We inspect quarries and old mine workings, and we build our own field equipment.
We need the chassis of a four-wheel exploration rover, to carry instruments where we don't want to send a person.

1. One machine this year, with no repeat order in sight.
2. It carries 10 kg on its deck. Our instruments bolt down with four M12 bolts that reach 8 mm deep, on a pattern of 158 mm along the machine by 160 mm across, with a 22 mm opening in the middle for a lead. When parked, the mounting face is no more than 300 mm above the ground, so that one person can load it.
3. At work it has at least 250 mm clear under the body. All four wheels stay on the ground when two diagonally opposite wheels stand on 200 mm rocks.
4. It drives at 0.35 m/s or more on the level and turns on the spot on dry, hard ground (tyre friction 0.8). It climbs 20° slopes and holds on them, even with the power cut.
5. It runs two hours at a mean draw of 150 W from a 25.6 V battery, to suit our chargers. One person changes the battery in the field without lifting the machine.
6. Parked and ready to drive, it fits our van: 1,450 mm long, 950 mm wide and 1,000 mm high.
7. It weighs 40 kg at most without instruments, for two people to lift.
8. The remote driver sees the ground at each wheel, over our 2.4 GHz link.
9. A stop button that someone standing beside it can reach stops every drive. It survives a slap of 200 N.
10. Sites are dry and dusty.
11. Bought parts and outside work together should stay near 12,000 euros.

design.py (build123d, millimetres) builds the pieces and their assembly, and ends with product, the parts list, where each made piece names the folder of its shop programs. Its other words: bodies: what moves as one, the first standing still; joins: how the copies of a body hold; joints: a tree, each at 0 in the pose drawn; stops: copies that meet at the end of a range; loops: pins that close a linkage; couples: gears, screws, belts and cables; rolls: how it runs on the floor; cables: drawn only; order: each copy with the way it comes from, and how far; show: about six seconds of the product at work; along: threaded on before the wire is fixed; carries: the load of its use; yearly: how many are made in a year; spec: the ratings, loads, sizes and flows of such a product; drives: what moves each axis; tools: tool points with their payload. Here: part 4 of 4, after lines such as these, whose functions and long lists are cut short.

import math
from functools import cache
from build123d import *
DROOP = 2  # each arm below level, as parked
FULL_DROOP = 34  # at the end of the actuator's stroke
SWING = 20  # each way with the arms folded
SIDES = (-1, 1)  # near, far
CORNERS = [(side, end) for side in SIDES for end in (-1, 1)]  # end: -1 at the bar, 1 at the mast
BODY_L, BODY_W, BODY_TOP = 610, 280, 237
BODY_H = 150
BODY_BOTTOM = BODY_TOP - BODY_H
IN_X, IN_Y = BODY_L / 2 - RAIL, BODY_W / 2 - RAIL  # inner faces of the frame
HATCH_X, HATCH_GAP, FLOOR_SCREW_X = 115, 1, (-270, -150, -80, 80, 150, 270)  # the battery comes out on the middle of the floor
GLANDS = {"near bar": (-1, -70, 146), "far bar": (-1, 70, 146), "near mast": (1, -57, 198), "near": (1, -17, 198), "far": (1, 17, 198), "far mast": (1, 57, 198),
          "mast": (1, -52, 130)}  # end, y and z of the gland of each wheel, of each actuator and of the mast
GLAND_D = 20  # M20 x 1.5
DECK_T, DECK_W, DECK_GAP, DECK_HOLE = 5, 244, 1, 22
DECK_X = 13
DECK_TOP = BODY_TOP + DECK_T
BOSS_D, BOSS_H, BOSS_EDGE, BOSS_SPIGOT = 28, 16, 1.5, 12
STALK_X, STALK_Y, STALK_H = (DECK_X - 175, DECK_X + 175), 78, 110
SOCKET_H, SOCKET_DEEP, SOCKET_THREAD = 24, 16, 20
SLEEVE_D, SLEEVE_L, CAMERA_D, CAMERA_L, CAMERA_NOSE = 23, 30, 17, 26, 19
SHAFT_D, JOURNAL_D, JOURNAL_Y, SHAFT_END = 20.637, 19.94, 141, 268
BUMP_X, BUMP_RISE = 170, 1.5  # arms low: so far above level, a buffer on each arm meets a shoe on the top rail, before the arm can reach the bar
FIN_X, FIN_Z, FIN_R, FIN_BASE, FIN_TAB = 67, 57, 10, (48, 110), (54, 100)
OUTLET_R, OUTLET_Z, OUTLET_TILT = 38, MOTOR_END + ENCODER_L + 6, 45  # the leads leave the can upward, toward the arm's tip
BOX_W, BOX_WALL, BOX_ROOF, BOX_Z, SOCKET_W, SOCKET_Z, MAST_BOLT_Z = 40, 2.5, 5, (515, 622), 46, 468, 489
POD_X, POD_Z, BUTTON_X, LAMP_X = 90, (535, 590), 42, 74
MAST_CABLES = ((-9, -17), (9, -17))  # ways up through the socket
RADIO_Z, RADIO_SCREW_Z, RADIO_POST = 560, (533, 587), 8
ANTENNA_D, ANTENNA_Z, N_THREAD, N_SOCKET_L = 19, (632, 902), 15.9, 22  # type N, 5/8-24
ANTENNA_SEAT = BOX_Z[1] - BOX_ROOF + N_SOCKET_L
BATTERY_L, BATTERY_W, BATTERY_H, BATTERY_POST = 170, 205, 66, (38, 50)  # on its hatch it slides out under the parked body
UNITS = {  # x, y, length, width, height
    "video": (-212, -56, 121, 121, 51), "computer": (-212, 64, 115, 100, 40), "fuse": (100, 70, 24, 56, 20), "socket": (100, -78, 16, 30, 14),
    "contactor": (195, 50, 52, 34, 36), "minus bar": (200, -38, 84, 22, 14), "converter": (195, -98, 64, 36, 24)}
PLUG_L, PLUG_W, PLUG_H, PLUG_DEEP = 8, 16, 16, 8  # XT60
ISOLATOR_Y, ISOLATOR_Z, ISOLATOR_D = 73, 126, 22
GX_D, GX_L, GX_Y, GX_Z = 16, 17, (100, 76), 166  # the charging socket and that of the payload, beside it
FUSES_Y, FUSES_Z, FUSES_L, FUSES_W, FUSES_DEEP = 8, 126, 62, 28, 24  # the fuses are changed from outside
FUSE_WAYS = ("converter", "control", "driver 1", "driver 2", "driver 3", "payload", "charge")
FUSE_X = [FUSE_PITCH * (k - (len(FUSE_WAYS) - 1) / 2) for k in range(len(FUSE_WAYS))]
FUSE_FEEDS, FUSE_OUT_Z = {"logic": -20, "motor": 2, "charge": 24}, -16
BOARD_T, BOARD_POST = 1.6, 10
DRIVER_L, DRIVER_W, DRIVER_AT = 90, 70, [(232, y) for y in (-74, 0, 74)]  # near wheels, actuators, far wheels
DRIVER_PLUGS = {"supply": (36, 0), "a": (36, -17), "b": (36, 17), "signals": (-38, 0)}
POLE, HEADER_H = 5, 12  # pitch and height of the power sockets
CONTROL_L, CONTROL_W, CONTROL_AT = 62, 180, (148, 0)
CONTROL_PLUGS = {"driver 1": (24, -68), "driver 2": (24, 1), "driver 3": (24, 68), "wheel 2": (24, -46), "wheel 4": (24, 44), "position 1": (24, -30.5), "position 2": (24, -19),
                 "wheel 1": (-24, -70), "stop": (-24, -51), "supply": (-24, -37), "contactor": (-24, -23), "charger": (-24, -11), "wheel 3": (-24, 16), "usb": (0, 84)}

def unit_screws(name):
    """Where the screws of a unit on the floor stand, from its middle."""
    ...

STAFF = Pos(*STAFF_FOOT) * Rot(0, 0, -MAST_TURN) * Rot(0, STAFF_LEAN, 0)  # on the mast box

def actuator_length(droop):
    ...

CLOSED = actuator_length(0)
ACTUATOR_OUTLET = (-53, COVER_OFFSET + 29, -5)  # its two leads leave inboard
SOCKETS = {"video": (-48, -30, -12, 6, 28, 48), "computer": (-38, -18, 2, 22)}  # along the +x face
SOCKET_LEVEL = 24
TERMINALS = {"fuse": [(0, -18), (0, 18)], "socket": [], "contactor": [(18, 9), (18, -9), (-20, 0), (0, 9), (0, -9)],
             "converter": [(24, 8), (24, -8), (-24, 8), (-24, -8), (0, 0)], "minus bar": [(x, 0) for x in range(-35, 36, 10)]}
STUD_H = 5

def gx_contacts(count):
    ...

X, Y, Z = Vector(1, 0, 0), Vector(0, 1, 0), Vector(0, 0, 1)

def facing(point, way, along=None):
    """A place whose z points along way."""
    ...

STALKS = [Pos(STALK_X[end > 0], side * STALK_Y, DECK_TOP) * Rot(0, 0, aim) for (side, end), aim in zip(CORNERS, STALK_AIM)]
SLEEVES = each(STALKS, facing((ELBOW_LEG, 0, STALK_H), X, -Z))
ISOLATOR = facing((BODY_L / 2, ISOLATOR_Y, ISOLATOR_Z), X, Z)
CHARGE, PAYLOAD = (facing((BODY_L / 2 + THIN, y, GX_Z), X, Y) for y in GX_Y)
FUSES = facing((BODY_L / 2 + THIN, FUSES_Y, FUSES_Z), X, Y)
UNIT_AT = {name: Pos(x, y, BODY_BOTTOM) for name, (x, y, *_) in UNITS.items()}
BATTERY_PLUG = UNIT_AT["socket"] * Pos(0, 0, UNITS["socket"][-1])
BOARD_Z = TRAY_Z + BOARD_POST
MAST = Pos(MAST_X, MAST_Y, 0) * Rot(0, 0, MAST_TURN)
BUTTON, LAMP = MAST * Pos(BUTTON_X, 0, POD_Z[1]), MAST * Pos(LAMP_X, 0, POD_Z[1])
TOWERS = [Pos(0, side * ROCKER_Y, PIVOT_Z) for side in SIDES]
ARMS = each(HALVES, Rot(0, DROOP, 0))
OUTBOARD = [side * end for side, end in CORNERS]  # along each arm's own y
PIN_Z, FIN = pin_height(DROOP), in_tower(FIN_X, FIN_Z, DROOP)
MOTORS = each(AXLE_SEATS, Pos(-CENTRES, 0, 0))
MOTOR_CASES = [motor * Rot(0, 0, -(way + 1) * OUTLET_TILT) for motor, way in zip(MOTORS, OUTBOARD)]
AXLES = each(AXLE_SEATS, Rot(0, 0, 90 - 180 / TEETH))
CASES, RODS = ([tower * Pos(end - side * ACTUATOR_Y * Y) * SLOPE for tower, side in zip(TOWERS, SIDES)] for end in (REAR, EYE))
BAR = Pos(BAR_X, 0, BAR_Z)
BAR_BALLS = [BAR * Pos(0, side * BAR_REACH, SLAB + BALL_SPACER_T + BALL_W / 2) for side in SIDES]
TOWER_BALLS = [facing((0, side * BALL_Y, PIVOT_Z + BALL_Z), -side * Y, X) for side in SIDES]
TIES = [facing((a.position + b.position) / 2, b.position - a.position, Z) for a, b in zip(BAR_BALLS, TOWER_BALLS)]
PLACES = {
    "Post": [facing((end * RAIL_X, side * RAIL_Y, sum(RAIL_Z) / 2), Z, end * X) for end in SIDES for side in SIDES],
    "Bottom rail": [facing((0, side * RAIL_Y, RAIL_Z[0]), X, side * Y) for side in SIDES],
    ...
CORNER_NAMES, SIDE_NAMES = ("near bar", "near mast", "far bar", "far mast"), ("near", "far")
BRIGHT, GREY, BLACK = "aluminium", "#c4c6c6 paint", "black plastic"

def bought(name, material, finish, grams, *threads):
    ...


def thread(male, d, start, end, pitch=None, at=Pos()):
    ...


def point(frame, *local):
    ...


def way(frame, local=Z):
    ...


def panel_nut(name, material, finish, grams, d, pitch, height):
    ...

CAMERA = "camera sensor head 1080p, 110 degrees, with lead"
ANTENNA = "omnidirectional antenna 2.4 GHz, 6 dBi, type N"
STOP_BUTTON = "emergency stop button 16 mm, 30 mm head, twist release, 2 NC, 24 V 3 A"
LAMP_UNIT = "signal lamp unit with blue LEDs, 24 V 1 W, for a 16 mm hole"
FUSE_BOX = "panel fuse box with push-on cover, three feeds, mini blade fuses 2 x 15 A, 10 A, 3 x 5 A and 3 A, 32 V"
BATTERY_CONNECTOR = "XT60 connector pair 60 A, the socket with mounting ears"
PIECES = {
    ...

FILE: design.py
    "Gland nut": panel_nut("lock nut M20 x 1.5", "PA6", BLACK, 2, GLAND_D, 1.5, 5),
    "Stalk socket": bought("PVC adapter, half-inch socket to M20 x 1.5", "PVC", "white plastic", 12, thread(True, SOCKET_THREAD, 0, -DECK_T - 8, 1.5)),
    "Stalk nut": panel_nut("lock nut M20 x 1.5", "PA6", BLACK, 2, SOCKET_THREAD, 1.5, 5),
    "Stalk elbow": bought("PVC elbow 90 degrees, half-inch sockets", "PVC", "white plastic", 18),
    "Camera": bought(CAMERA, "aluminium", BRIGHT, 35),
    "Camera lens": bought(CAMERA, "glass", "clear", 1),
    "Tube plug": bought("ribbed end plug for round tube 22", "LDPE", BLACK, 2),
    "Radio": bought("wireless Ethernet radio 2.4 GHz, 12 V 4 W, power over its cable", "ABS", "white plastic", 30),
    "Antenna socket": bought("type N bulkhead socket with pigtail", "brass", "nickel", 35, thread(True, N_THREAD, 0, N_SOCKET_L, 1.058)),
    "Antenna nut": panel_nut("nut 5/8-24 for a type N socket", "brass", "nickel", 3, N_THREAD, 1.058, 3),
    "Antenna": bought(ANTENNA, "glass fibre", "#a9a7a8 plastic", 125, thread(False, N_THREAD, ANTENNA_Z[0], ANTENNA_SEAT, 1.058)),
    "Antenna collar": bought(ANTENNA, "aluminium", BRIGHT, 15),
    "Antenna cap": bought(ANTENNA, "PVC", "white plastic", 5),
    "Stop button": bought(STOP_BUTTON, "PA6", BLACK, 14, thread(True, 16, 0, -12, 1)),
    "Stop button head": bought(STOP_BUTTON, "PA6", "#a3201c plastic", 8),
    "Lamp": bought(LAMP_UNIT, "PC", "#c9a9a6 plastic", 25, thread(True, 16, 0, -12, 1)),
    "Lamp lens": bought(LAMP_UNIT, "PC", "#58bfee plastic", 5),
    "Panel nut": panel_nut("panel nut M16 x 1", "brass", "nickel", 3, 16, 1, 3),
    "Battery": bought("LiFePO4 battery 25.6 V 15 Ah, 30 A, with protection board and thermistor", "ABS", "dark grey plastic", 4000),
    "Battery pad": bought("self-adhesive EPDM foam pad 120 x 50 x 3", "foam", "black rubber", 3),
    "Filter mat": bought("open-cell filter foam 64 x 30 x 5, with adhesive edge", "foam", "black rubber", 0.5),
    "Slot flap": bought("slit rubber flap 84 x 26 x 2, with adhesive edge", "rubber", "black rubber", 5),
    "Video unit": bought("main unit for four camera heads, 12 V 13 W, Ethernet", "aluminium", "dark grey paint", 700,
                         *[thread(False, 4, 0, 8, at=Pos(*at)) for at in unit_screws("video")]),
    "Computer": bought("fanless computer 12 V 20 W, two Ethernet ports, one of them powered, USB", "aluminium", "dark grey paint", 450,
                       *[thread(False, 4, 0, 8, at=Pos(*at)) for at in unit_screws("computer")]),
    "Main fuse": bought("fuse holder with MIDI fuse 30 A 58 V", "PA6", BLACK, 35),
    "Contactor": bought("power relay 50 A, two closing poles, coil 24 V 0.1 A", "PA6", BLACK, 90),
    "Battery socket": bought(BATTERY_CONNECTOR, "PA6", "#e2b714 plastic", 10),
    "Battery plug": bought(BATTERY_CONNECTOR, "PA6", "#e2b714 plastic", 5),
    "Minus bar": bought("bus bar 100 A with eight terminals", "PA6", BLACK, 55),
    "Fuse box": bought(FUSE_BOX, "PA6", BLACK, 75),
    "Fuse cover": bought(FUSE_BOX, "PA6", BLACK, 6),
    "Converter": bought("DC-DC converter 24 V to 12 V 5 A, potted, with on/off input", "aluminium", BRIGHT, 110),
    "Charging socket": bought("circular panel connector GX16, 3 socket contacts, 7 A", "zinc", "nickel", 9, thread(True, GX_D, 0, -8, 1)),
    "Payload socket": bought("circular panel connector GX16, 2 socket contacts, 7 A", "zinc", "nickel", 9, thread(True, GX_D, 0, -8, 1)),
    "Socket cap": bought("push-on dust cap for GX16", "rubber", "black rubber", 1),
    "Socket nut": panel_nut("panel nut M16 x 1", "brass", "nickel", 3, 16, 1, 3),
    "Isolator": bought("key isolator switch 48 V 50 A", "PA6", BLACK, 70, thread(True, ISOLATOR_D, 0, 12, 1.5)),
    "Isolator nut": panel_nut("lock nut M22 x 1.5", "PA6", BLACK, 2, ISOLATOR_D, 1.5, 4)}


def copies(*names, share=0, of=1):
    """The copies of these pieces; those of one side or one corner are a share of 2 or of 4."""
    return [f"{name}-{n + 1}" for name in names for count in [len(PLACES[name]) // of] for n in range(share * count, (share + 1) * count)]


def at_corner(k, *names):
    return copies(*names, share=k, of=4)


def at_side(s, *names):
    return copies(*names, share=s, of=2)


def place_of(copy):
    name, number = copy.rsplit("-", 1)
    return PLACES[name][int(number) - 1]


def pairs(first, second, how):
    """Joins each copy of the first piece to the copy of the second that it sits in."""
    ones, others = copies(first), copies(second)
    return [[copy, others[n * len(others) // len(ones)], how] for n, copy in enumerate(ones)]


ARM_TOPS, ARM_FLOORS = ([f"{half} {copy}" for copy in ("A-1", "B-1", "B-2", "A-2")] for half in ("Arm top", "Arm floor"))
ACTUATORS = ["Near actuator-1", "Far actuator-1"]
WEBS = [at_side(k // 2, "Lug web") * (k % 2) for k in range(4)]
ON_TOP = [at_corner(k, "Link fin") + at_side(k // 2, "Actuator lug") * (k % 2) for k in range(4)]
WELDED = [[*at_corner(k, "Root block", "Root web"), ARM_FLOORS[k], *WEBS[k], *ON_TOP[k]] for k in range(4)]
INBOARD_HALVES = [ARM_FLOORS[k] if way > 0 else ARM_TOPS[k] for k, way in enumerate(OUTBOARD)]

# ---- what moves as one ----
# Each chain runs round its sprockets but is listed with its arm, and bushes and washers that float are listed with what holds them
BODIES = {"body": copies("Post"),
          "bar": copies("Differential bar", "Bar pin", "Bar spacer", "Bar distance tube", "Bar washer", "Bar nut", "Bar tip screw")
          + copies("Rod end ball", "Ball spacer")[::2],
          "stop button": copies("Stop button head")}
for s, side in enumerate(SIDE_NAMES):
    BODIES[f"{side} tower"] = at_side(s, "Inner cheek", "Outer cheek", "Cheek bush", "Tower head", "Head screw, thread lock", "Tower bridge",
                                      "Step screw, thread lock", "Rod anchor", "Stop shoe", "Shoe screw, thread lock",
                                      "Anchor screw", "Anchor bolt", "Eye washer", "Eye pin") + at_side(s, "Rod end ball", "Ball spacer")[1::2]
    BODIES[f"{side} actuator"] = [ACTUATORS[s]]
    BODIES[f"{side} rod"] = at_side(s, "Actuator rod")
    BODIES[f"{side} tie"] = at_side(s, "Tie rod", "Rod end", "Jam nut")
for k, corner in enumerate(CORNER_NAMES):
    BODIES[f"{corner} arm"] = [ARM_TOPS[k]] + WELDED[k] + at_corner(
        k, "Pivot bush", "Tip cover", "Cover rivet", "Axle housing", "Housing screw", "Housing nut", "Axle bearing outer", "Gearbox", "Motor can", "Motor end cap",
        "Motor plate", "Motor screw", "Motor bearing outer", "Chain", "Guard post", "Chain guard", "Guard screw, thread lock", "Link pin", "Link washer", "Link nut", "Bearing cover", "Bump pin", "Bump buffer"
    ) + at_side(k // 2, "Clevis plate", "Long clevis bolt", "Clevis bolt", "Clevis nut", "Rear pin", "Rear washer", "Rear nut") * (k % 2)
    # The rollers turn on the centring pin, and the pin is free in both links; they ride with the mast-end link
    BODIES[f"{corner} link"] = at_corner(k, "Fold link", "Link bush") + at_side(k // 2, "Centring pin", "Slot roller", "Centring washer", "Centring nut") * (k % 2)
    BODIES[f"{corner} motor"] = at_corner(k, "Motor shaft", "Motor bearing inner", "Motor key", "Motor sprocket", "Sprocket set screw")
    BODIES[f"{corner} wheel"] = at_corner(k, "Axle", "Axle bearing inner", "Bearing spacer", "Sprocket spacer", "Axle sprocket", "Axle key", "Axle washer", "Axle nut",
                                          "Rim", "Tyre", "Wheel sleeve", "Cross bolt", "Cross nut")

JOINS = [[piece, ARM_TOPS[k], "weld"] for k in range(4) for piece in WELDED[k]]  # TIG, stitched
JOINS += pairs("Link fin", "Root block", "weld") + pairs("Root web", "Root block", "weld")
JOINS += [[web, ARM_FLOORS[k], "weld"] for k in range(4) for web in WEBS[k] + at_corner(k, "Root web")]
JOINS += pairs("Pivot bush", "Root block", "press") + pairs("Link bush", "Fold link", "press") + pairs("Bar bush", "Bar housing", "press") + pairs("Wheel sleeve", "Rim", "press")
JOINS += pairs("Axle bearing outer", "Axle housing", "press")[::2] + pairs("Motor bearing outer", "Motor plate", "press")
JOINS += [[pin, half, "weld"] for pin, half in zip(copies("Bump pin"), INBOARD_HALVES)] + pairs("Bump buffer", "Bump pin", "glue")
JOINS += pairs("Fuse cover", "Fuse box", "press") + pairs("Fuse box nut", "Mast-end panel", "press") + [["Socket cap-1", "Charging socket-1", "press"], ["Socket cap-2", "Payload socket-1", "press"]]
JOINS += [[nut, "Battery hatch-1" if place_of(nut).position.X < HATCH_X else "Mast-end floor-1", "press"] for nut in copies("Clinch nut")]
JOINS += pairs("Board standoff", "Tray", "press") + pairs("Stop buffer", "Stop post", "glue") + pairs("Battery pad", "Battery strap", "glue")
JOINS += pairs("Slot flap", "Battery hatch", "glue") + [["Filter mat-1", "Bar-end floor-1", "glue"], ["Filter mat-2", "Mast-end floor-1", "glue"]]
JOINS += [[post, ARM_TOPS[k] if way > 0 else ARM_FLOORS[k], "weld"] for k, way in enumerate(OUTBOARD) for post in at_corner(k, "Guard post")]
JOINS += pairs("Stalk pipe", "Stalk socket", "glue") + pairs("Stalk pipe", "Stalk elbow", "glue") + pairs("Camera sleeve", "Stalk elbow", "glue")
JOINS += pairs("Mast clamp", "Mast tube", "clamp") + pairs("Tube plug", "Mast tube", "press") + pairs("Flag staff", "Mast box", "glue") + pairs("Flag", "Flag staff", "glue")

# ---- axes ----
RETRACT = CLOSED - actuator_length(DROOP)
EXTEND = actuator_length(FULL_DROOP) - actuator_length(DROOP)
FOLDED = {f"{side} fold": EXTEND for side in SIDE_NAMES}


def joint(name, kind, on, moves, frame, axis, **more):
    return {"name": name, "type": kind, "on": on, "moves": moves, "at": point(frame), "axis": list(axis), **more}


def loop(first, second, frame, **more):
    return {"between": [first, second], "at": point(frame), "axis": list(Y), **more}


JOINTS = [joint("bar", "hinge", "body", "bar", BAR, Z),
          joint("stop button", "slide", "body", "stop button", BUTTON, Z, range=[-4, 0], holds_by=["Stop button-1", "Stop button head-1"])]
LOOPS, STOPS_MET, COUPLES, DRIVES = [], [], [], []

for s, side in enumerate(SIDE_NAMES):
    tower, pin = f"{side} tower", TOWERS[s] * Pos(0, 0, PIN_Z)
    # The range is that with folded arms, between the stop buffers. With lower arms it is less: each arm's bump buffer ends it, 3.5 degrees each way as parked
    swing = {"range": [-SWING, SWING], "after": FOLDED, "holds_by": "load"} if s == 0 else {}  # the far rocker follows through the bar
    JOINTS += [joint(f"{side} swing", "hinge", "body", tower, TOWERS[s], Y, **swing),
               joint(f"{side} tie", "ball", "bar", f"{side} tie", BAR_BALLS[s], way(TIES[s]))]
    for k in (2 * s, 2 * s + 1):
        corner = CORNER_NAMES[k]
        JOINTS += [joint(f"{corner} arm", "hinge", tower, f"{corner} arm", TOWERS[s], Y),
                   joint(f"{corner} link", "hinge", f"{corner} arm", f"{corner} link", ARMS[k] * Pos(FIN_X, 0, FIN_Z), Y),
                   joint(f"{corner} motor", "hinge", f"{corner} arm", f"{corner} motor", MOTORS[k], Y),
                   joint(f"{corner} wheel", "hinge", f"{corner} arm", f"{corner} wheel", AXLES[k], Y)]
        COUPLES += [{"follows": f"{corner} wheel", "drive": f"{corner} motor", "between": at_corner(k, "Axle sprocket", "Motor sprocket"), "belt": f"Chain-{k + 1}"}]
        DRIVES += [{"joint": f"{corner} motor", "by": at_corner(k, "Gearbox", "Motor shaft"), "rated": 16, "peak": 24, "speed": 141, "brake": True}]
    JOINTS += [joint(f"{side} actuator", "hinge", f"{side} mast arm", f"{side} actuator", CASES[s], Y),
               joint(f"{side} fold", "slide", f"{side} actuator", f"{side} rod", RODS[s], way(RODS[s], -X), range=[RETRACT, EXTEND],
                     holds_by=[ACTUATORS[s], f"Actuator rod-{s + 1}"])]
    LOOPS += [loop(tower, f"{side} mast link", pin, type="slot", along=list(Z)), loop(f"{side} bar link", f"{side} mast link", pin),
              loop(f"{side} rod", tower, RODS[s]), loop(f"{side} tie", tower, TOWER_BALLS[s], type="ball")]
    DRIVES += [{"joint": f"{side} fold", "by": [ACTUATORS[s], f"Actuator rod-{s + 1}"], "rated": 1500, "peak": 1500, "speed": 7,
                "brake": True}]
# The far rocker meets two stops of its own at about the same angle; only the near pair is listed
STOPS_MET += [{"joint": "near swing", "at": at, "between": ["Stop shoe-1", buffer]} for at, buffer in ((SWING, "Stop buffer-1"), (-SWING, "Stop buffer-2"))]


# ---- order of assembly ----
def put(pieces, come_from=None, travel=None, **more):
    step = {"put": [pieces] if isinstance(pieces, str) else list(pieces), **more}
    return [{**step, "from": list(come_from), "travel": travel} if travel else step]


def fit(pieces, travel=30, local=Z):
    """Each copy comes in along an axis of its own, as a screw does; those that come the same way share a step."""
    ways = {}
    for copy in pieces:
        ways.setdefault(tuple(v + 0 for v in way(place_of(copy), local)), []).append(copy)
    return [step for come_from, group in ways.items() for step in put(group, come_from, travel)]


def build(name, steps, come_from=None, travel=None, **more):
    """Built aside, then brought in as one."""
    return [{"group": name, "steps": steps}] + put(f"@{name}", come_from, travel, **more)


def moves(frame, *steps):
    return [way(frame, step) for step in steps]


def hammer_nuts(test):
    return [nut for nut in copies("Hammer nut") if test(place_of(nut).position, Vector(way(place_of(nut), X)))]


def frame_steps():
    rails, steps = copies("Cross rail"), []
    for e, end in enumerate(SIDES):
        here = lambda pieces: [copy for copy in pieces if end * place_of(copy).position.X > IN_X - 1]
        feet, backs = copies("Bracket screw, thread lock", share=0, of=2), copies("Bracket screw, thread lock", share=1, of=2)
        frame = put(here(rails)) + put(here(hammer_nuts(lambda at, along: abs(along.Y) > 0.9)), Y, BODY_W)
        frame += fit(here(copies("Corner bracket")), 30, Y) + fit(here(feet), 40)
        for post, side in zip(at_side(e, "Post"), SIDES):
            nuts = here(hammer_nuts(lambda at, along: abs(along.Z) > 0.9 and side * at.Y > 0))
            frame += build(post, put(post) + put(nuts, Z, BODY_H), side * Y, 30)
        steps.append(frame + fit(here(backs), 40))
    deck_rails = put(rails[4:]) + put(hammer_nuts(lambda at, along: abs(along.Y) > 0.9 and abs(at.X) < IN_X - 1), Y, BODY_W)
    for s, side in enumerate(SIDES):
        nuts = hammer_nuts(lambda at, along: abs(along.X) > 0.9 and side * at.Y > 0)
        deck_rails += build(f"{SIDE_NAMES[s]} rails", put(at_side(s, "Top rail", "Bottom rail")) + put(nuts, X, BODY_L), side * Y, 30)
    return deck_rails + build("bar end", steps[0], -X, 30) + build("mast end", steps[1], X, 30) + fit(copies("Rail screw"))


def pivot_steps():
    steps = []
    for s, side in enumerate(SIDES):
        plate = put(at_side(s, "Pivot plate")) + fit(at_side(s, "Shaft hub"), 30, -Z) + fit(at_side(s, "Hub screw, thread lock", "Stop post")) + fit(at_side(s, "Stop screw, thread lock"))
        steps += build(f"{SIDE_NAMES[s]} pivot plate", plate, path=[list(-side * 45 * Y), list(-200 * Z)])
    housing = put("Bar housing-1") + fit(copies("Bar bush"), 20) + put("Bar distance tube-1", Z, 40)
    bar = put("Bar spacer-2", Z, 20) + put("Differential bar-1", Z, 20) + put("Bar pin-1", Z, 70) + fit(["Bar spacer-1"], 20) + fit(["Bar washer-1"], 20) + fit(["Bar nut-1"], 20)
    steps += put("Pivot shaft-1", Y, 2 * SHAFT_END) + fit(copies("Plate screw, thread lock"), 50)  # tightened while the shaft turns freely in both hubs
    steps += fit(copies("Hub set screw"), 15) + build("bar", housing + bar, Z, 70) + fit(copies("Bar housing screw"), 45)
    return steps + fit(["Stay spacer-1"], 15) + put("Bar stay-1", -Z, 30) + fit(copies("Stay screw"))


def floor_steps():
    tray = build("tray", put("Tray-1") + put(copies("Board standoff"), -Z, 15), Z, 40) + fit(copies("Tray screw, thread lock"), 25)
    tray += put(copies("Driver board", "Control board"), Z, 20) + fit(copies("Board screw"), 15)
    strap = build("strap", put("Battery strap-1") + put("Battery pad-1", -Z, 30), Z, 90)
    steps = []
    for third, name, units, before, after in ((-1, "Bar-end floor", copies("Video unit", "Computer"), [], []),
                                              (1, "Mast-end floor", copies("Contactor", "Minus bar", "Converter", "Tray post"), [], tray),
                                              (0, "Battery hatch", copies("Battery", "Main fuse"), put(copies("Battery socket", "Battery plug"), Z, 20) + strap, [])):
        here = lambda piece: [copy for copy in copies(piece) for x in [place_of(copy).position.X] if (x > HATCH_X) - (x < -HATCH_X) == third]
        floor = put(f"{name}-1") + fit(here("Clinch nut"), 10) + fit(here("Filter mat") + here("Slot flap"), 10) + put(units, Z, 20) + before + fit(here("Unit screw, thread lock"), 15) + after
        steps += build(name, floor, -Z, 110) + fit(here("Floor screw, thread lock"), 15)
    return steps


def panel_steps():
    steps = put("Side panel-1", -Y, 140) + put("Side panel-2", Y, 140)
    for end, name, glands in ((-1, "Bar-end panel", slice(0, 2)), (1, "Mast-end panel", slice(2, None))):
        panel = put(f"{name}-1") + fit(copies("Cable gland")[glands]) + fit(copies("Gland nut")[glands])
        if end > 0:
            panel += put("Isolator-1", -X, 40) + fit(copies("Isolator nut", "Charging socket", "Payload socket", "Fuse box nut")) + fit(copies("Socket nut", "Socket cap"))
            panel += put(copies("Fuse box", "Fuse cover"), X, 40) + fit(copies("Fuse box screw, thread lock"), 15)
        steps += build(name, panel, end * X, 60)
    return steps + fit(copies("Panel screw, thread lock"), 15) + fit(copies("Stop buffer", "Bump shoe"), 20) + fit(copies("Bump screw, thread lock"))


def deck_steps():
    deck = put("Deck-1") + fit(copies("Stalk socket")) + fit(copies("Stalk nut")) + fit(copies("Stalk pipe")) + fit(copies("Stalk elbow")) + fit(copies("Camera sleeve"))
    for k in range(4):
        deck += put(at_corner(k, "Camera", "Camera lens"), way(SLEEVES[k]), 40)
    deck += fit(copies("Camera set screw"), 10)
    return build("deck", deck, path=[list(6 * Z), list(40 * X), list(150 * Z)]) + fit(copies("Deck boss", "Deck clip")) + fit(copies("Boss screw", "Clip screw", "Thumb screw"))


def mast_steps():
    box = put("Mast box-1") + put("Antenna socket-1", path=moves(MAST, -23 * Z, 50 * Y)) + fit(["Antenna nut-1"])
    box += put(copies("Stop button", "Stop button head"), Z, 40) + put(copies("Lamp", "Lamp lens"), Z, 30)
    box += put("Panel nut-1", path=moves(MAST, -31 * Z, 50 * Y)) + put("Panel nut-2", path=moves(MAST, -20 * Z, 50 * Y)) + fit(["Radio-1"], 50) + fit(copies("Radio screw"), 15)
    box += put("Mast box lid-1", way(MAST, Y), 20) + fit(copies("Lid screw"), 15) + put(copies("Antenna", "Antenna collar", "Antenna cap"), Z, 20)
    box += build("flag", put("Flag staff-1") + fit(["Flag-1"], 10), way(MAST * STAFF), 30)
    return (put(copies("Mast clamp"), X, 30) + fit(copies("Clamp screw")) + put("Mast tube-1", Z, 160) + put("Tube plug-1", -Z, 20) + fit(copies("Pinch screw"))
            + build("mast box", box, Z, 70) + fit(["Mast bolt-1"], 60) + fit(["Mast nut-1"], 15))


def arm_steps(k):
    arm, out, name = ARMS[k], way(AXLES[k]), CORNER_NAMES[k]
    inboard, here = [-v for v in out], lambda *names: at_corner(k, *names)
    top, floor = (put(half) + fit(here("Bump pin"), 20, -Z) * (half in INBOARD_HALVES) + fit(here("Guard post"), 20) * (half not in INBOARD_HALVES)
                  for half in (ARM_TOPS[k], ARM_FLOORS[k]))
    steps = top + put(here("Root block") + WEBS[k], way(arm, -Y), 90) + put(here("Root web"), way(arm, -Y), 90)
    steps += build(f"{name} floor", floor, way(arm, -Y), 80) + put(ON_TOP[k], way(arm), 20)
    steps += fit(here("Pivot bush", "Bump buffer"), 20)  # after welding, boring and coating
    rings = list(zip(here("Axle bearing outer"), here("Axle bearing inner")))
    cartridge = put(here("Axle housing")) + put(rings[0], inboard, 20) + put(here("Bearing spacer"), out, 80) + put(rings[1], out, 20)
    steps += put(here("Housing nut"), way(arm, X), 70) + build(f"{name} cartridge", cartridge, inboard, 90) + fit(here("Bearing cover"), 10, -Z) + fit(here("Housing screw"), 20)
    axle = put(here("Axle")) + fit(here("Axle key"), 15, X) + put(here("Axle sprocket"), inboard, 130) + put(here("Sprocket spacer"), inboard, 120)
    steps += build(f"{name} axle", axle, out, 110) + fit(here("Axle washer")) + fit(here("Axle nut"))
    plate = put(here("Motor plate")) + put(here("Motor bearing outer", "Motor bearing inner"), inboard, 20)
    steps += put(here("Gearbox", "Motor can", "Motor end cap", "Motor shaft"), inboard, 110) + build(f"{name} motor plate", plate, out, 35) + fit(here("Motor screw"), 20)
    steps += fit(here("Motor key"), 15, X) + fit(here("Motor sprocket"), 25) + fit(here("Sprocket set screw"), 15)
    steps += put(here("Chain"), in_place="wound")  # laid round both sprockets and closed with its connecting link
    steps += fit(here("Chain guard"), 190) + fit(here("Guard screw, thread lock"), 15)  # over the axle, before the wheel
    steps += fit(here("Tip cover"), 80, X) + fit(here("Cover rivet"), 15)
    if k % 2:
        steps += put(at_side(k // 2, "Clevis plate"), way(arm), 30) + fit(at_side(k // 2, "Long clevis bolt", "Clevis bolt"), 55) + fit(at_side(k // 2, "Clevis nut"), 45)
    return steps


def rocker_steps(s):
    side, out, here = SIDE_NAMES[s], SIDES[s] * Y, lambda *names: at_side(s, *names)
    bushes, rollers = here("Cheek bush"), here("Slot roller")
    tower = put(here("Inner cheek")) + put([bushes[0], rollers[0]], out, 20) + fit(here("Centring pin"), 45)
    for k in sorted((2 * s, 2 * s + 1), reverse=s == 0):
        tower += build(f"{CORNER_NAMES[k]} link", put(at_corner(k, "Fold link")) + fit(at_corner(k, "Link bush"), 15), out, 40)
    tower += put(here("Tower head"), out, 30) + put(here("Tower bridge"), out, 70)
    tower += build(f"{side} outer cheek", put(here("Outer cheek")) + put([bushes[1], rollers[1]], -out, 20), out, 40) + put(here("Rod anchor"), Z, 20)
    tower += fit(here("Step screw, thread lock", "Anchor screw"), 60) + fit(here("Head screw, thread lock", "Centring washer"), 20) + fit(here("Centring nut"), 20)
    steps = build(f"{side} mast arm", arm_steps(2 * s + 1)) + build(f"{side} bar arm", arm_steps(2 * s), -X, 120)
    steps += build(f"{side} tower", tower, Z, 160) + fit(here("Pivot sleeve"), 90, -Z) + put(here("Stop shoe"), -out, 20) + fit(here("Shoe screw, thread lock"), 15)
    steps += put(here("Link washer"), Z, 25) + fit(here("Link pin"), 25) + fit(here("Link nut"), 15)
    steps += fit(here("Eye washer"), 20) + put([ACTUATORS[s], *here("Actuator rod")], Z, 70) + fit(here("Eye pin", "Rear pin"), 45) + fit(here("Rear washer"), 20) + fit(here("Rear nut"), 20)
    steps = build(f"{side} rocker", steps, out, 160) + fit(here("End washer"), 45) + fit(here("Shaft nut"), 35) + fit(here("Collar set screw"), 15)
    tie = put(here("Tie rod"))
    for end, ball, nut in zip(here("Rod end"), here("Rod end ball"), here("Jam nut")):
        tie += build(end, put([end, ball]) + fit([nut], 30, -Z), way(place_of(end)), 30)
    steps += fit(here("Ball spacer"), 15) + build(f"{side} tie", tie, Z, 60) + fit(here("Bar tip screw", "Anchor bolt"))
    for k in (2 * s, 2 * s + 1):
        wheel = put(at_corner(k, "Rim", "Tyre")) + fit(at_corner(k, "Wheel sleeve"))
        steps += build(f"{CORNER_NAMES[k]} wheel", wheel, out, 130) + fit(at_corner(k, "Cross bolt"), 50) + fit(at_corner(k, "Cross nut"), 15)
    return steps


ORDER = frame_steps() + pivot_steps() + floor_steps() + panel_steps() + deck_steps() + mast_steps() + rocker_steps(0) + rocker_steps(1)

# Battery, 25.6 V 15 Ah, 30 A: main fuse 30 A and XT60 plug, both on the hatch, then the isolator. The minus bar is the one return; these leads are of 4 mm2.
# Charging, 29.2 V 4 A: from the battery side of the isolator, through a 5 A fuse of its own, so with the key off. The charger's plug grounds the third contact,
#   and with it the enable line.
# Motor rail, 25.6 V 22 A: through the contactor to three driver boards with two bridges each (fuses of 15, 10 and 15 A) and to the payload's socket (5 A).
#   Driver 1: a, near bar motor; b, near mast motor. Driver 2: a, near actuator; b, far actuator. Driver 3: a, far mast motor; b, far bar motor.
#   Each motor (3.9 A; its bridge bears 6 A and limits it to 5.8) and actuator (3 A) has a red cable of 2 x 1.5 mm2, and a black one to the control board:
#   six cores for a motor's encoder and brake, three for an actuator's potentiometer.
#   The control board charges the rail through 10 ohms, and closes the contactor only when it reads 85% there. A rail that stays up shows a welded contact.
#   The payload's lead passes the contactor's second pole, so that it draws nothing while the rail is charged.
# Brakes, 25.6 V 0.7 A: springs apply them. They are lifted through the stop button and a switch on the control board. The actuators lock themselves.
# Logic rail, 25.6 V 4 A, ahead of the contactor: a 5 A fuse to the converter, a 3 A fuse to the control board.
#   With 20 Wh left the control board stops the drives, opens the contactor and switches the converter off, until the key is turned again. That keeps charge for one raise of the body.
# 12 V 5 A, from the converter: computer (20 W), video unit (13 W, with its four camera leads), radio (4 W, over the yellow Ethernet cable).
# 5 V 1.5 A and 3.3 V 0.3 A, made on the control board: microcontroller, inertial sensor, four encoders, two potentiometers.
# Each driver takes four PWM lines and the enable from the control board, and returns its current and its alarm (8 cores).
#   USB joins control board and computer. Plugs of unlike voltage or pin order are of unlike kind or size.
# Stop circuit, in a yellow 6-core cable: one opening contact of the button feeds contactor coil (0.1 A), pre-charge and brakes; the other carries the enable line.
#   Either alone stops all six drives and applies the brakes. The lamp lies on the motor rail, and shows that the drives are live.
RED, DARK, SCREENED, YELLOW = "#8f1f1f rubber", "black rubber", "dark grey rubber", "#d9c060 rubber"
THIN_D, LEAD_D, SIGNAL_D, MAIN_D, MAST_CABLE_D, POWER_D, FEEDBACK_D = 2, 3, 3.5, 4.5, 5, 6, 5
BOARD_TOP, RUN_Z, UNDER_TRAY, UNDER_SHAFT, LOOP_Z = BOARD_Z + BOARD_T, 209, 137, 172, 160  # levels of the harness
DROP_X, RISE_X, WELL_X, PAIR = 101, 297, -124, 3  # its places, and half the pitch of two cables in a gland


def cable(d, finish, points, hung=(), on="body", radius=None):
    """Straight runs and round bends through the points; those under hung ride on another body."""
    run = [Vector(p) for p in (*points, *hung)]
    owner = ["body"] * len(points) + [on] * len(hung)
    legs = [b - a for a, b in zip(run, run[1:])]
    stations = [(owner[0], run[0], legs[0])]
    for n, (before, after) in enumerate(zip(legs, legs[1:]), 1):
        room = min(before.length * (0.9 if n == 1 else 0.5), after.length * (0.9 if n == len(legs) - 1 else 0.5))
        reach = min(room, (radius or 4 * d) * math.tan(math.radians(before.get_angle(after)) / 2))
        for at, leg in ((run[n] - before.normalized() * reach, before), (run[n] + after.normalized() * reach, after)):
            if (at - stations[-1][1]).length > 1:
                stations.append((owner[n], at, leg))
    stations.append((owner[-1], run[-1], legs[-1]))
    return {"d": d, "finish": finish, "through": [[body, [round(v, 2) for v in at], [round(v, 4) for v in leg.normalized()]] for body, at, leg in stations]}


def terminal(name, n):
    x, y, _, _, height = UNITS[name]
    return Vector(x + TERMINALS[name][n][0], y + TERMINALS[name][n][1], BODY_BOTTOM + height + STUD_H - 1)


def socket(name, n):
    x, y, length, _, _ = UNITS[name]
    return Vector(x + length / 2 - 6, y + SOCKETS[name][n], BODY_BOTTOM + SOCKET_LEVEL)


def driver_plug(n, name, pole=0):
    return Vector(DRIVER_AT[n]) + Vector(DRIVER_PLUGS[name]) + Vector(0, pole * POLE / 2, BOARD_TOP + HEADER_H * abs(pole))


def control_plug(name):
    return Vector(CONTROL_AT) + Vector(CONTROL_PLUGS[name]) + BOARD_TOP * Z


def to(at, x=None, y=None, z=None):
    """The same point with some of its coordinates changed."""
    return Vector(*[old if new is None else new for old, new in zip(at, (x, y, z))])


def fuse_way(name):
    return Vector(point(FUSES, FUSE_X[FUSE_WAYS.index(name)], FUSES_W / 2 - 5, FUSE_OUT_Z))


def fuse_feed(name):
    return Vector(point(FUSES, FUSE_FEEDS[name], 0, -FUSES_DEEP - STUD_H))


def gx_pin(frame, count, n):
    return Vector(point(frame * Pos(gx_contacts(count)[n]), 0, 0, 1 - GX_L))


def battery_cables():
    """From the plug, both leads lie in a loop on the battery, so that the hatch can be lowered and drawn out before they are unplugged."""
    plus, minus = (Vector(BATTERY_L / 2 + 5, side * BATTERY_POST[0], BODY_BOTTOM + BATTERY_POST[1]) for side in (1, -1))
    fuse_in, fuse_out, relay_in, relay_out = terminal("fuse", 0), terminal("fuse", 1), terminal("contactor", 0), terminal("contactor", 1)
    studs = [Vector(point(ISOLATOR, 0, side * 9, -38)) for side in SIDES]
    inlets = [Vector(point(UNIT_AT["socket"], 4 * side, UNITS["socket"][3] / 2 - 1, 9)) for side in (1, -1)]
    cables = [cable(MAIN_D, RED, [plus, to(fuse_in, z=plus.Z), fuse_in]),
              cable(MAIN_D, RED, [fuse_out, to(fuse_out, z=128), (110, 55, 128), to(inlets[0], y=0), inlets[0]]),
              cable(MAIN_D, DARK, [minus, to(inlets[1], y=minus.Y), inlets[1]])]
    onward = ([(150, -22, UNDER_TRAY), to(studs[0], 170, z=UNDER_TRAY), to(studs[0], 240), studs[0]], [to(terminal("minus bar", 0), z=UNDER_TRAY), terminal("minus bar", 0)])
    for n, colour in enumerate((RED, DARK)):
        start, turn, back = Vector(point(BATTERY_PLUG, 0, 8 * n - 4, PLUG_H - 1)), 8 * n, -36 - 8 * n
        cables += [cable(MAIN_D, colour, [start, to(start, z=LOOP_Z), to(start, turn, z=LOOP_Z), (turn, back, LOOP_Z), (88, back, LOOP_Z), (108, back, UNDER_TRAY), *onward[n]])]
    cables += [cable(MAIN_D, RED, [studs[1], to(studs[1], 248), to(relay_in, 226), relay_in]),
               cable(MAIN_D, RED, [relay_out, to(relay_out, 228), to(fuse_feed("motor"), 250), fuse_feed("motor")])]
    return cables + [cable(LEAD_D, RED, [stud, to(stud, 258, z=level), to(fuse_feed(name), 258, z=level), to(fuse_feed(name), 258), fuse_feed(name)])
                     for stud, name, level in ((studs[1], "logic", 98), (studs[0], "charge", 103))]


def supply_cables():
    """From the fuse box and from the minus bar to each load."""
    returns = dict(zip(("control", "converter", "driver 1", "driver 2", "driver 3", "payload", "charge"), (terminal("minus bar", n) for n in range(1, 8))))
    cables = []
    for n, (rise_y, level) in enumerate(((-78, 126), (-30, 122), (47, 133))):
        way_out, plus, minus, stud = fuse_way(f"driver {n + 1}"), driver_plug(n, "supply", 1), driver_plug(n, "supply", -1), returns[f"driver {n + 1}"]
        feed = [to(way_out, z=186)] if n == 1 else [to(way_out, z=160), (RISE_X, rise_y + 10, 160), (RISE_X - 3, rise_y + 10, 186)]
        cables += [cable(LEAD_D, RED, [way_out, *feed, to(plus, z=186), plus]),
                   cable(LEAD_D, DARK, [stud, to(stud, z=level), (250, rise_y, level), (RISE_X - 9, rise_y, level), (RISE_X - 9, rise_y, 186), to(minus, z=186), minus])]
    inlets, plug = [terminal("converter", n) for n in (0, 1)], control_plug("supply")
    cables += [cable(THIN_D, RED, [fuse_way("converter"), to(fuse_way("converter"), z=151), (RISE_X, -88, 151), to(inlets[0], RISE_X, z=inlets[0].Z + 14), to(inlets[0], 240), inlets[0]]),
               cable(THIN_D, DARK, [returns["converter"], to(returns["converter"], z=124), to(inlets[1], z=124), inlets[1]]),
               cable(THIN_D, RED, [fuse_way("control"), to(fuse_way("control"), z=191), to(plug + 2 * Y, 200, -8, 191), to(plug + 2 * Y, 145, z=191), to(plug + 2 * Y, z=191), plug + 2 * Y]),
               cable(THIN_D, DARK, [returns["control"], to(returns["control"], z=128), (150, -58, 128), (DROP_X + 8, -58, 128), (DROP_X + 8, -58, 180), to(plug - 2 * Y, z=180), plug - 2 * Y])]
    pole_in, pole_out, pole_z = terminal("contactor", 4), terminal("contactor", 3), UNDER_TRAY + 6
    cables += [cable(THIN_D, RED, [fuse_way("payload"), to(fuse_way("payload"), z=pole_z), to(pole_in, z=pole_z), pole_in])]
    for name, frame, count, source, rise_x, rise_y, level in (("payload", PAYLOAD, 2, pole_out, RISE_X - 9, 92, pole_z),
                                                              ("charge", CHARGE, 3, fuse_way("charge"), RISE_X, 114, 147)):
        plus, minus, stud = gx_pin(frame, count, 0), gx_pin(frame, count, 1), returns[name]
        cables += [cable(THIN_D, RED, [source, to(source, z=level), to(plus, rise_x, plus.Y - 13, level), to(plus, rise_x - 6, plus.Y - 13), plus]),
                   cable(THIN_D, DARK, [stud, to(stud, z=UNDER_TRAY), (258, rise_y, UNDER_TRAY + 3), (283, rise_y, UNDER_TRAY + 3), (283, rise_y, minus.Z), minus])]
    for pole, colour in ((-1, DARK), (1, RED)):
        outlet = terminal("converter", 2 + (pole < 0))
        for inlet in (socket("video", 5) + pole * 2 * Y, socket("computer", 3) + pole * 2 * Y):
            lane = Vector(0, pole * 1.3 - 108.5, 104 + (inlet.Y > 0) * 3)  # beside the battery
            cables += [cable(THIN_D, colour, [outlet, to(outlet, 150), to(lane, 136, -97 + pole * 1.3), to(lane, 112, -97 + pole * 1.3), to(lane, 90), to(lane, pole * 1.5 - 108),
                                              to(inlet, pole * 1.5 - 108), inlet])]
    return cables


def signal_cables():
    coil, relay, usb, port = control_plug("contactor"), terminal("contactor", 2), control_plug("usb"), socket("computer", 2)
    charger, pin, switch = control_plug("charger"), gx_pin(CHARGE, 3, 2), terminal("converter", 4)
    cables = [cable(SIGNAL_D, SCREENED, [control_plug(f"driver {n + 1}"), to(control_plug(f"driver {n + 1}"), z=182), to(driver_plug(n, "signals"), z=182),
                                         driver_plug(n, "signals")])
              for n in range(3)]
    cables += [cable(SIGNAL_D, DARK, [coil, to(coil, z=184), (DROP_X, 6, 184), (DROP_X, 6, relay.Z), to(relay, 150), relay]),
               cable(THIN_D, RED, [fuse_way("driver 2") + 2 * X, to(fuse_way("driver 2"), RISE_X + 3, z=190), (140, 28, 190), to(coil + 4 * Y, z=190), coil + 4 * Y]),  # pre-charge
               cable(THIN_D, DARK, [coil - 4 * Y, to(coil - 4 * Y, z=187), (DROP_X + 8, -65, 187), (DROP_X + 8, -65, 132), (150, -80, 132), to(switch, z=132), switch]),  # converter on and off
               cable(THIN_D, DARK, [pin, to(pin, RISE_X - 15), to(pin, RISE_X - 15, z=188), (200, 106, 188), (112, 106, 179), to(charger, 112, z=179), to(charger, z=179), charger]),
               cable(SIGNAL_D, DARK, [usb + 2 * Z, to(usb, y=114) + 2 * Z, (100, 114, usb.Z + 2), (84, 99, LOOP_Z), (WELL_X + 8, 99, LOOP_Z), to(port, WELL_X + 4), port]),
               cable(SIGNAL_D, SCREENED, [socket("video", 4), to(socket("video", 4), WELL_X - 12), (WELL_X - 8, -2, 126), to(socket("computer", 0), WELL_X - 12), socket("computer", 0)])]
    for k, (stalk, sleeve) in enumerate(zip(STALKS, SLEEVES)):
        port, foot = socket("video", (0, 1, 3, 2)[k]), stalk.position
        below = [to(foot, z=RUN_Z - 4), to(port, WELL_X, z=RUN_Z - 4)] if foot.X > 0 else [to(foot, z=RUN_Z - 9), to(port, WELL_X, z=160)]
        cables += [cable(SIGNAL_D, DARK, [point(sleeve, 0, 0, SLEEVE_L - CAMERA_L + 1), point(stalk, 0, 0, STALK_H), *below, to(port, WELL_X), port])]
    return cables


def mast_cables():
    """Ethernet to the radio and six cores to the stop button and the lamp; they climb the outside of the mast."""
    port, plug, (_, gland_y, gland_z) = socket("computer", 1), control_plug("stop"), GLANDS["mast"]
    starts = ([port, to(port, WELL_X + 4), (WELL_X + 4, 34, LOOP_Z + 2), (DROP_X - 12, 22, LOOP_Z + 2), (DROP_X + 8, 22, UNDER_TRAY + 5), (150, 4, UNDER_TRAY + 5)],
              [plug, to(plug, z=184), (DROP_X + 2, -100, 184), (DROP_X + 2, -92, UNDER_TRAY + 5), (150, -70, UNDER_TRAY + 5)])
    ends = ([(-7, -12, 520), (-3, 0.5, 532), (-3, 0.5, RADIO_Z - 17)], [(9, -13, 524), (12, -13.5, POD_Z[1] - 40), (BUTTON_X - 8, -10, POD_Z[1] - 40)])
    cables = []
    for n, (x, y) in enumerate(MAST_CABLES):
        lane = Vector(0, gland_y + PAIR - 2 * PAIR * n, gland_z)
        outside = [to(lane, 240, z=UNDER_TRAY + 5), to(lane, 280), to(lane, 410 - 30 * n), ((432, -104, 170), (412, -80, 185))[n], point(MAST, x, y - 9, 262)]
        cables += [cable(MAST_CABLE_D, YELLOW, starts[n] + outside + [point(MAST, x, y, 340), point(MAST, x, y, BOX_Z[0] - 10)] + [point(MAST, *at) for at in ends[n]])]
    tags = [(BUTTON_X + x, y, POD_Z[1] - 31) for x in (-3, 3) for y in (4, -4)] + [(LAMP_X, y, POD_Z[1] - 19) for y in (4, -4)]
    cables += [cable(1.5, DARK if y < 0 else RED, [point(MAST, *at) for at in (ends[1][-1], (x, y, ends[1][-1][2]), (x, y, z))]) for x, y, z in tags]  # its cores
    return cables + [cable(1.8, DARK, [point(MAST, *at) for at in ((0, 0, BOX_Z[1] - BOX_ROOF - 7), (0, 0, 600), (0, 2, 593), (0, 2, RADIO_Z + 21))])]


def drive_cables():
    """The two sheathed cables of each motor and actuator leave through one gland. One above the other they stand out in a bow above the belly, long enough for fold and swing."""
    bows = {"bar": [(368, 70, 146), (405, 12, 150), (495, 14, 175), (490, 100, 222)],  # x and y from the middle of the body
            "mast": [(372, 57, 198), (425, 22, 150), (520, 18, 150), (515, 105, 225)],
            "actuator": [(372, 17, 198), (440, 12, 215), (560, 14, 245), (550, 85, 281)]}
    leads = [(name, side, "mast" if end > 0 else "bar", 1 + side, "ab"[side * end < 0], f"wheel {k + 1}", f"{name} arm",
              MOTOR_CASES[k] * Rot(0, 0, OUTLET_TILT) * facing((OUTLET_R, 0, OUTLET_Z), X, -OUTBOARD[k] * Y)) for k, (name, (side, end)) in enumerate(zip(CORNER_NAMES, CORNERS))]
    leads += [(name, side, "actuator", 1, "ab"[s], f"position {s + 1}", f"{name} actuator",
               CASES[s] * facing((ACTUATOR_OUTLET[0], -side * ACTUATOR_OUTLET[1], ACTUATOR_OUTLET[2]), -side * Y, Z)) for s, (name, side) in enumerate(zip(SIDE_NAMES, SIDES))]
    cables = []
    for name, side, kind, board, output, feedback, body, outlet in leads:
        end, gland_y, gland_z = GLANDS[name]
        for d, colour, plug, up in ((POWER_D, RED, driver_plug(board, output) + HEADER_H * Z, -PAIR), (FEEDBACK_D, DARK, control_plug(feedback), PAIR)):
            lane = Vector(0, gland_y, gland_z + up)
            if end < 0:
                inside = [to(plug, z=197 + up), (DROP_X - 12, side * 77, 197 + up), (40, side * 77, UNDER_SHAFT + up), (-200, side * 77, UNDER_SHAFT + up), to(lane, -260)]
            else:
                inside = [to(plug, z=lane.Z)] + [to(lane, 235)] * (up > 0)
            bow = [Vector(end * x, side * y, z + up) for x, y, z in bows[kind]]
            cables += [cable(d, colour, [plug, *inside, *bow[:2]], [*bow[2:], point(outlet, up, 0, 36), point(outlet, up, 0, 0)], body, 30)]
    return cables


CABLES = battery_cables() + supply_cables() + signal_cables() + mast_cables() + drive_cables()

product = {
    "name": "Four-wheel exploration rover chassis",
    "yearly": 1,
    "pieces": PIECES,
    "bodies": BODIES,
    "joins": JOINS,
    "joints": JOINTS,
    "loops": LOOPS,
    "stops": STOPS_MET,
    "couples": COUPLES,
    "drives": DRIVES,
    # All four wheels are driven, and it steers by skidding; one of them is named
    "rolls": {"along": [1, 0, 0], "wheels": [[f"{corner} wheel", f"Tyre-{k + 1}"] for k, corner in enumerate(CORNER_NAMES)], "driven_by": "near bar wheel"},
    "tools": [{"on": "Deck boss-1", "at": [DECK_X, 0, DECK_TOP + BOSS_H], "payload_kg": 10}],
    "carries": [{"on": copies("Deck boss"), "newtons": 100}],
    "cables": CABLES,
    "order": ORDER,
    "show": [{"move": {f"{corner} motor": 180 for corner in CORNER_NAMES}, "seconds": 1.4},
             {"move": {"near swing": DROOP + BUMP_RISE}, "seconds": 0.4},
             {"move": {"near swing": 0}, "seconds": 0.3},
             {"move": FOLDED, "seconds": 1.6},
             {"move": {"near swing": 12}, "seconds": 0.7},
             {"move": {"near swing": 0}, "seconds": 0.7},
             {"move": dict.fromkeys(FOLDED, 0), "seconds": 1.1}],
    "spec": {"size": [1295, 830, 902], "grams": 40000,
             "volts": 25.6, "watts": 150, "run_hours": 2, "mates": [["Deck boss-1", "M12"]],
             "loads": [{"on": "Stop button head-1", "newtons": 200, "way": [0, 0, -1]},  # a slap
                       {"joint": "near swing", "newton_metres": 105},  # against its stop, with one wheel in the air
                       {"on": "Bump shoe-1", "newtons": 750, "way": [0, 0, 1]}]}}  # the same with the arms low
